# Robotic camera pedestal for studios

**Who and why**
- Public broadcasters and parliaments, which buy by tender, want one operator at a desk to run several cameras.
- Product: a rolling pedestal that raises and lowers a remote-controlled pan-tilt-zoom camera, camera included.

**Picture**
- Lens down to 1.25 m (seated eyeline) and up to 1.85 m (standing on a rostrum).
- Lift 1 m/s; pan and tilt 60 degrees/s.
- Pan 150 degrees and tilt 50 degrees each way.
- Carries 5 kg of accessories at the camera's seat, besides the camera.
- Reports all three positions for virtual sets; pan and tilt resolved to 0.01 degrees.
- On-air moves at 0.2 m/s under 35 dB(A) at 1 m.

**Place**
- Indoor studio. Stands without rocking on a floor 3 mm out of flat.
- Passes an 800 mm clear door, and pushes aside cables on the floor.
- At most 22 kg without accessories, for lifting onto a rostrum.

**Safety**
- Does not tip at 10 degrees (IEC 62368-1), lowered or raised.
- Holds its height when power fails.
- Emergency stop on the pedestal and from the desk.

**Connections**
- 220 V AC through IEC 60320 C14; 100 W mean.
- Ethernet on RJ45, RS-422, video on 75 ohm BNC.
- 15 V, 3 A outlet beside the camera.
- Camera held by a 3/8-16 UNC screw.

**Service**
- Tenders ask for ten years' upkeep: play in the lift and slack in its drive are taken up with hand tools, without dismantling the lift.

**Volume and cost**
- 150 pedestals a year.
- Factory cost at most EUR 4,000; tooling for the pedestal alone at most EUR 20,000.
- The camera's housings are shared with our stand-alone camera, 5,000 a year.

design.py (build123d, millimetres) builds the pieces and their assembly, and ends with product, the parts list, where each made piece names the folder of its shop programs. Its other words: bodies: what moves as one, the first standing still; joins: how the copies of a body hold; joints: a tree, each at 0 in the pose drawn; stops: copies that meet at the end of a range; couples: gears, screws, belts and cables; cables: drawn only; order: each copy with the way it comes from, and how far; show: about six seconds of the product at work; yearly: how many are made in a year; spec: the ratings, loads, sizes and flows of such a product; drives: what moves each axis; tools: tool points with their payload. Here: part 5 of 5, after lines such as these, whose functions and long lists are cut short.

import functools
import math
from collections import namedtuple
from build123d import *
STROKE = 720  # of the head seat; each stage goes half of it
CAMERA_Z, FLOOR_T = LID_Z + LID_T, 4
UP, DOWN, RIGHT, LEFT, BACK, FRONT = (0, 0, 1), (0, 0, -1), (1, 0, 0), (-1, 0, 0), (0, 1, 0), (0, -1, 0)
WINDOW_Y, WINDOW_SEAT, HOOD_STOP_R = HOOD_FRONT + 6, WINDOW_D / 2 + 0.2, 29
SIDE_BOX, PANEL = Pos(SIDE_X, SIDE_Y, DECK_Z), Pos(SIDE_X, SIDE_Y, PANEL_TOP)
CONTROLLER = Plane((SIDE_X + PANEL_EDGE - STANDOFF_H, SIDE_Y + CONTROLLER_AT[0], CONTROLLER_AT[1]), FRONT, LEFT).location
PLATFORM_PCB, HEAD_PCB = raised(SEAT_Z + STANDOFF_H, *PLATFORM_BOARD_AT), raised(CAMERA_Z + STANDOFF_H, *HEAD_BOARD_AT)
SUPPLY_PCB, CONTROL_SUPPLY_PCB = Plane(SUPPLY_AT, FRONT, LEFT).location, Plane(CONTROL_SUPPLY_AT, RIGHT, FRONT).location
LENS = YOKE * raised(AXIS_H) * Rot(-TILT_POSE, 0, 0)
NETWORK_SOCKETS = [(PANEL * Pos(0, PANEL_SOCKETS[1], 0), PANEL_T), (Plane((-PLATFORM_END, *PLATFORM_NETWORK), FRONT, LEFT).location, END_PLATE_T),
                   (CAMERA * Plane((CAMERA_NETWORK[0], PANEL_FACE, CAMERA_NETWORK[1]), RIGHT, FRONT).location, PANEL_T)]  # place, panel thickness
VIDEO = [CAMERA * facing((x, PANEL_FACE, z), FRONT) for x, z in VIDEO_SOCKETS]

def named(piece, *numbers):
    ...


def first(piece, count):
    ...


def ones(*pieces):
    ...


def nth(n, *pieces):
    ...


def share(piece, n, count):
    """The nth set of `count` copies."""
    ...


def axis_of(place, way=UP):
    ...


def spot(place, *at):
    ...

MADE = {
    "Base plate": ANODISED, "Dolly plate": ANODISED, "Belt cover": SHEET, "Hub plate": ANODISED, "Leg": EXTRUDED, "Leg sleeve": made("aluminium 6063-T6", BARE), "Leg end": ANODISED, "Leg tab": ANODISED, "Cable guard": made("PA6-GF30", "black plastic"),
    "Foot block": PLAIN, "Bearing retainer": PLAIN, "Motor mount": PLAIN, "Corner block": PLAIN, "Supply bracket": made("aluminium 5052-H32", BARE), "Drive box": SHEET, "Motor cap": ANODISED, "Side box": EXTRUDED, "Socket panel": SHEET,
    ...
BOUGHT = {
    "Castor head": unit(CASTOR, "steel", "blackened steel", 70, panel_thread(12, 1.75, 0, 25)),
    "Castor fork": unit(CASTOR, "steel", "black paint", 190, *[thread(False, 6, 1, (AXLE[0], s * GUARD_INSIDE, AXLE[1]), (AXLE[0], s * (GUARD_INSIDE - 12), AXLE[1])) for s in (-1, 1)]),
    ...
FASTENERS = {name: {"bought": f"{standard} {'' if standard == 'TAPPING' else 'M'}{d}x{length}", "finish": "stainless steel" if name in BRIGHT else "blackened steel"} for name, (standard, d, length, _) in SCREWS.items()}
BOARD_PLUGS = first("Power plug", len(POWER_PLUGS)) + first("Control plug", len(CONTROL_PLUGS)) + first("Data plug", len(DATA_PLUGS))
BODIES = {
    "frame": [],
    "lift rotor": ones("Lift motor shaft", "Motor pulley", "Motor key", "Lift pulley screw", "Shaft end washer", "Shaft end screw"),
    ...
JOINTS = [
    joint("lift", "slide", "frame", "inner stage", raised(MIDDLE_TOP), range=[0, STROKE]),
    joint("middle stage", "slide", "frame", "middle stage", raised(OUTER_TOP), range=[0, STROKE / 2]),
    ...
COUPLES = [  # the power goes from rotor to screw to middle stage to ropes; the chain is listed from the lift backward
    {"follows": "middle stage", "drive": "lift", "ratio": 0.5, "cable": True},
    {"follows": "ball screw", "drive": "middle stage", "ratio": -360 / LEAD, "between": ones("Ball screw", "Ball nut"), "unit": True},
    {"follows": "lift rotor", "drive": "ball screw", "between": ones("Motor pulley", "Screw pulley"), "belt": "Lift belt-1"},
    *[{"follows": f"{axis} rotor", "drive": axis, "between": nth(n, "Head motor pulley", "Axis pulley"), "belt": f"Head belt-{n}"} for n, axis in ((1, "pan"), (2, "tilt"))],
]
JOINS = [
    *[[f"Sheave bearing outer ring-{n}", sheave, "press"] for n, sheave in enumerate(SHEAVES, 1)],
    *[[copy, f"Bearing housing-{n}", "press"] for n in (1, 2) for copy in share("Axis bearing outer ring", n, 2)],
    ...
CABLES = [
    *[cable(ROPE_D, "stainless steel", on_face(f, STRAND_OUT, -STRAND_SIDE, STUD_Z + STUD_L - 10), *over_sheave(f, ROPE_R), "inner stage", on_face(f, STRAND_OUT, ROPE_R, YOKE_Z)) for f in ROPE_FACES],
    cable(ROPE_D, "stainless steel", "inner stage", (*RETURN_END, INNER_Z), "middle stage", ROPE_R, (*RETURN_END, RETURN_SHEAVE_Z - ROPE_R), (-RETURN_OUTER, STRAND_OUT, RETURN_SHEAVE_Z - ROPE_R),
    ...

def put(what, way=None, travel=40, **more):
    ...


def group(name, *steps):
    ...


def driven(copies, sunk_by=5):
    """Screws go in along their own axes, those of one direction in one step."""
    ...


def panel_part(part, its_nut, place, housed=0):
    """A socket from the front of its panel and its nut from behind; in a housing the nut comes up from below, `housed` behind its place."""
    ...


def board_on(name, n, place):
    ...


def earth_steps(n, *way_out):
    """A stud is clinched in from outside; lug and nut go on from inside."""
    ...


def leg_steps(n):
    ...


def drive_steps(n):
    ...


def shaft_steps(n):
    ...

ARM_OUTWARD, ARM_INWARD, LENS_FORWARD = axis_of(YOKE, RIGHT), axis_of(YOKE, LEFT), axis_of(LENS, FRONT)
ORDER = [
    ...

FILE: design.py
    *group("lift motor", put(ones("Lift motor", "Lift motor shaft")), put("Motor key", FRONT), put("Motor pulley", DOWN), driven("Lift pulley screw"), put("Shaft end washer", DOWN), driven("Shaft end screw"),
           put("Motor mount", DOWN, 50), driven("Motor screw"), put("Earth lug-6", LEFT), driven(named("Earth screw", 3))),
    *group("drive box", put("Drive box"), earth_steps(2, [0, 0, -40]), put("Motor cap", UP), driven("Cap screw"), put(first("Seam strip", 2), DOWN, 110), driven("Strip screw")),
    *group("controller", put("Controller board"), put(BOARD_PLUGS, axis_of(CONTROLLER), 15)),
    *group("panel", put("Socket panel"), earth_steps(3, [-30, 0, 0]), panel_part("Network socket-1", "Socket nut-1", PANEL), put("Serial socket", DOWN, 15), put("Socket nut-5", UP),
           panel_part("Pilot lamp-1", "Lamp nut-1", PANEL), board_on("@controller", 1, CONTROLLER)),
    *group("side box", put("Side box"), earth_steps(1, [0, 0, 70]), put("Wiring bush", RIGHT), put("Mains inlet", BACK)),
    *[step for n in (1, 2) for step in group(f"bracket {n}", put(f"Supply bracket-{n}"), put(share("Standoff", 6 + n, 2), RIGHT, 15))],
    *group("supply", put("Power supply"), *[put(f"@bracket {n}", RIGHT) + driven(share("Board screw", 6 + n, 2), 30) for n in (1, 2)]),
    *group("control supply", put("Cross bracket"), put(first("Bracket clinch nut", 2), UP, 10), board_on("Control supply", 5, CONTROL_SUPPLY_PCB)),
    *[step for n in (1, 2, 3) for step in leg_steps(n)],
    *drive_steps(1), *drive_steps(2),
    *group("hood", put("Lens hood"), put("Lens window", LENS_FORWARD)),
    *group("lens", put("Right barrel shell"), put(share("Shell insert", 2, 4), ARM_OUTWARD, 15), put(named("Shell insert", 9, 10), ARM_INWARD, 15), put("Zoom block", ARM_INWARD, 60), driven("Zoom block screw", 35),
           put("Axis spindle-2", ARM_OUTWARD), driven(share("Spindle screw", 2, 4)), put("Spindle liner-2", ARM_OUTWARD, 60), put("Left barrel shell", ARM_INWARD), driven("Barrel screw", 45), put("@hood", LENS_FORWARD)),
    *group("turntable", put("Turntable"), put(share("Shell insert", 1, 4), DOWN, 15), put("Axis spindle", DOWN), driven(share("Spindle screw", 1, 4)), put("Spindle liner", DOWN, 60),
           put("@drive 2", ARM_OUTWARD, 60), driven(share("Axis plate screw", 2, 4)), put("@lens", ARM_INWARD, 200), shaft_steps(2), put("Arm cover", ARM_OUTWARD, 60), driven("Cover screw", 35)),
    *group("connectors", put("Connector panel"), panel_part("Network socket-3", "Socket nut-3", VIDEO[0]), panel_part(first("Video socket", 2), first("Video socket nut", 2), VIDEO[0]), panel_part("Pilot lamp-2", "Lamp nut-2", VIDEO[0])),
    *group("camera floor", put("Camera floor"), put("Camera bush", UP), put("Feed socket", UP), put("Socket nut-7", DOWN), board_on("Head board", 3, HEAD_PCB), put("@connectors", UP), driven("Connector panel screw")),
    *group("camera plate", put("Camera plate"), put("Camera pin", UP)),
    *group("camera", put("Camera base"), put(first("Base insert", 4), DOWN), put("@drive 1", DOWN, 80), driven(share("Axis plate screw", 1, 4)), put("@turntable", UP, 70), shaft_steps(1),
           put(first("Base pillar", 4), DOWN, 50), put("@camera floor", DOWN, 70), driven("Camera floor screw"), put("Feed plug", DOWN), put("@camera plate", DOWN, 60), put("Camera screw", DOWN)),
    *group("left end", put("Left end plate"), panel_part("Network socket-2", "Socket nut-2", NETWORK_SOCKETS[1][0])),
    *group("right end", put("Right end plate"), put("DC outlet", LEFT), put("Socket nut-6", RIGHT)),
    *group("platform", put("Platform tray"), put(first("Tray clinch nut", 4), DOWN, 5), put(named("Tray clinch nut", 5, 6, 7), UP, 5), put("Tray clinch nut-8", BACK, 5), driven("Tray accessory screw"),
           board_on("Platform board", 2, PLATFORM_PCB), put(named("Corner block", 7, 8), LEFT), put(named("Corner block", 9, 10), RIGHT),
           *[put(nth(n, "Left corner cover", "Right corner cover"), way) for n, way in ((1, FRONT), (2, BACK))], driven(first("Tray screw with thread lock", 4)),
           put("@left end", LEFT), put("@right end", RIGHT), driven(share("Tray screw with thread lock", 2, 4)), put("Upper disc", DOWN), driven("Upper disc screw")),
    *group("riser", put("Column plug"), put("Lower disc", UP), driven("Disc screw"), put(first("Riser post", 3), UP), put("@platform", UP), put(first("Post nut", 3), UP, 60), put(first("Post bush", 2), UP, 60), driven("Accessory screw")),
    *put("Base plate"), *put("@column", UP), *driven("Foot bolt"), *put("@lift motor", UP), *put("Lift belt", in_place="wound"), *put(first("Mount washer", 4), DOWN), *driven("Mount screw"),
    *put(first("Corner block", 6), UP), *driven(first("Deck screw", 6)), *put("@supply", UP, 140), *driven("Bracket screw"),
    *put(ones("Servo drive", "Braking resistor"), UP, 140), *driven("Servo drive screw"), *driven("Resistor screw"), *put("@control supply", UP, 140), *driven(named("Deck screw", 7, 8)),
    *put("Earth lug-4", UP), *driven(ones("Earth screw")), *put(first("Panel pillar", 2), UP),
    *put("@side box", UP, 120), *driven(named("Box screw", 5, 6)), *put("@panel", UP, 100), *driven("Panel screw"), *put("@drive box", path=[[0, 0, 140], [0, -240, 0]]), *driven(first("Box screw", 4)),
    *put("Dolly plate", DOWN), *put(first("Base washer", 4), DOWN), *driven("Base bolt"), *driven("Deck bolt"),
    *[step for n in (1, 2, 3) for step in put(f"@leg {n}", DOWN)], *put("Hub plate", DOWN, 130), *put(first("Leg washer", 6), DOWN), *driven("Leg bolt"), *put("Belt cover", DOWN, 60), *driven("Belt cover screw", 50),
    *put("@riser", UP), *driven("Plug screw"), *put("@camera", UP, 60), *driven("Camera plate screw"),
]

product = {
    "name": "Robotic camera pedestal: three-stage lifting column with a pan-tilt-zoom camera, on a castor dolly",
    "yearly": 150,  # pedestals; the moulded shells are those of a camera made in far larger numbers, here with the pedestal's own board and feed
    "pieces": {**{name: {"folder": name.lower().replace(" ", "_"), **how} for name, how in MADE.items()}, **BOUGHT, **FASTENERS},
    "bodies": BODIES,
    "joins": JOINS,
    "joints": JOINTS,
    "couples": COUPLES,
    "stops": [{"joint": "lift", "at": STROKE, "between": ["Middle guide-1", "Stage buffer-3"]}],  # the middle stage stops the head, through the return rope
    "drives": [
        {"joint": "lift", "by": ones("Lift motor", "Lift motor shaft"), "rated": 160, "peak": 480, "speed": 1000, "brake": True},
        *[{"joint": axis, "by": nth(n, "Head motor", "Head motor shaft"), "rated": 0.28, "peak": 0.37, "speed": 60, "brake": False} for n, axis in ((1, "pan"), (2, "tilt"))],  # unpowered, the barrel may sink to its stop
    ],
    "tools": [{"on": "Camera plate-1", "at": [0, 0, CAMERA_Z], "payload_kg": 5}, {"on": "Lens window-1", "at": spot(LENS, 0, WINDOW_Y, 0), "payload_kg": 0}],
    "cables": CABLES,
    "order": ORDER,
    "show": [
        {"move": {"lift": STROKE, "pan": 40, "tilt": 12}, "seconds": 2},
        {"move": {"pan": 95, "tilt": -35}, "seconds": 1.5},
        {"move": {"pan": 20, "tilt": 40, "lift": 300}, "seconds": 2},
        {"move": {"pan": 0, "tilt": 0, "lift": 0}, "seconds": 1.5},
    ],
    "spec": {"grams": 17300, "volts": 220, "watts": 100},
}
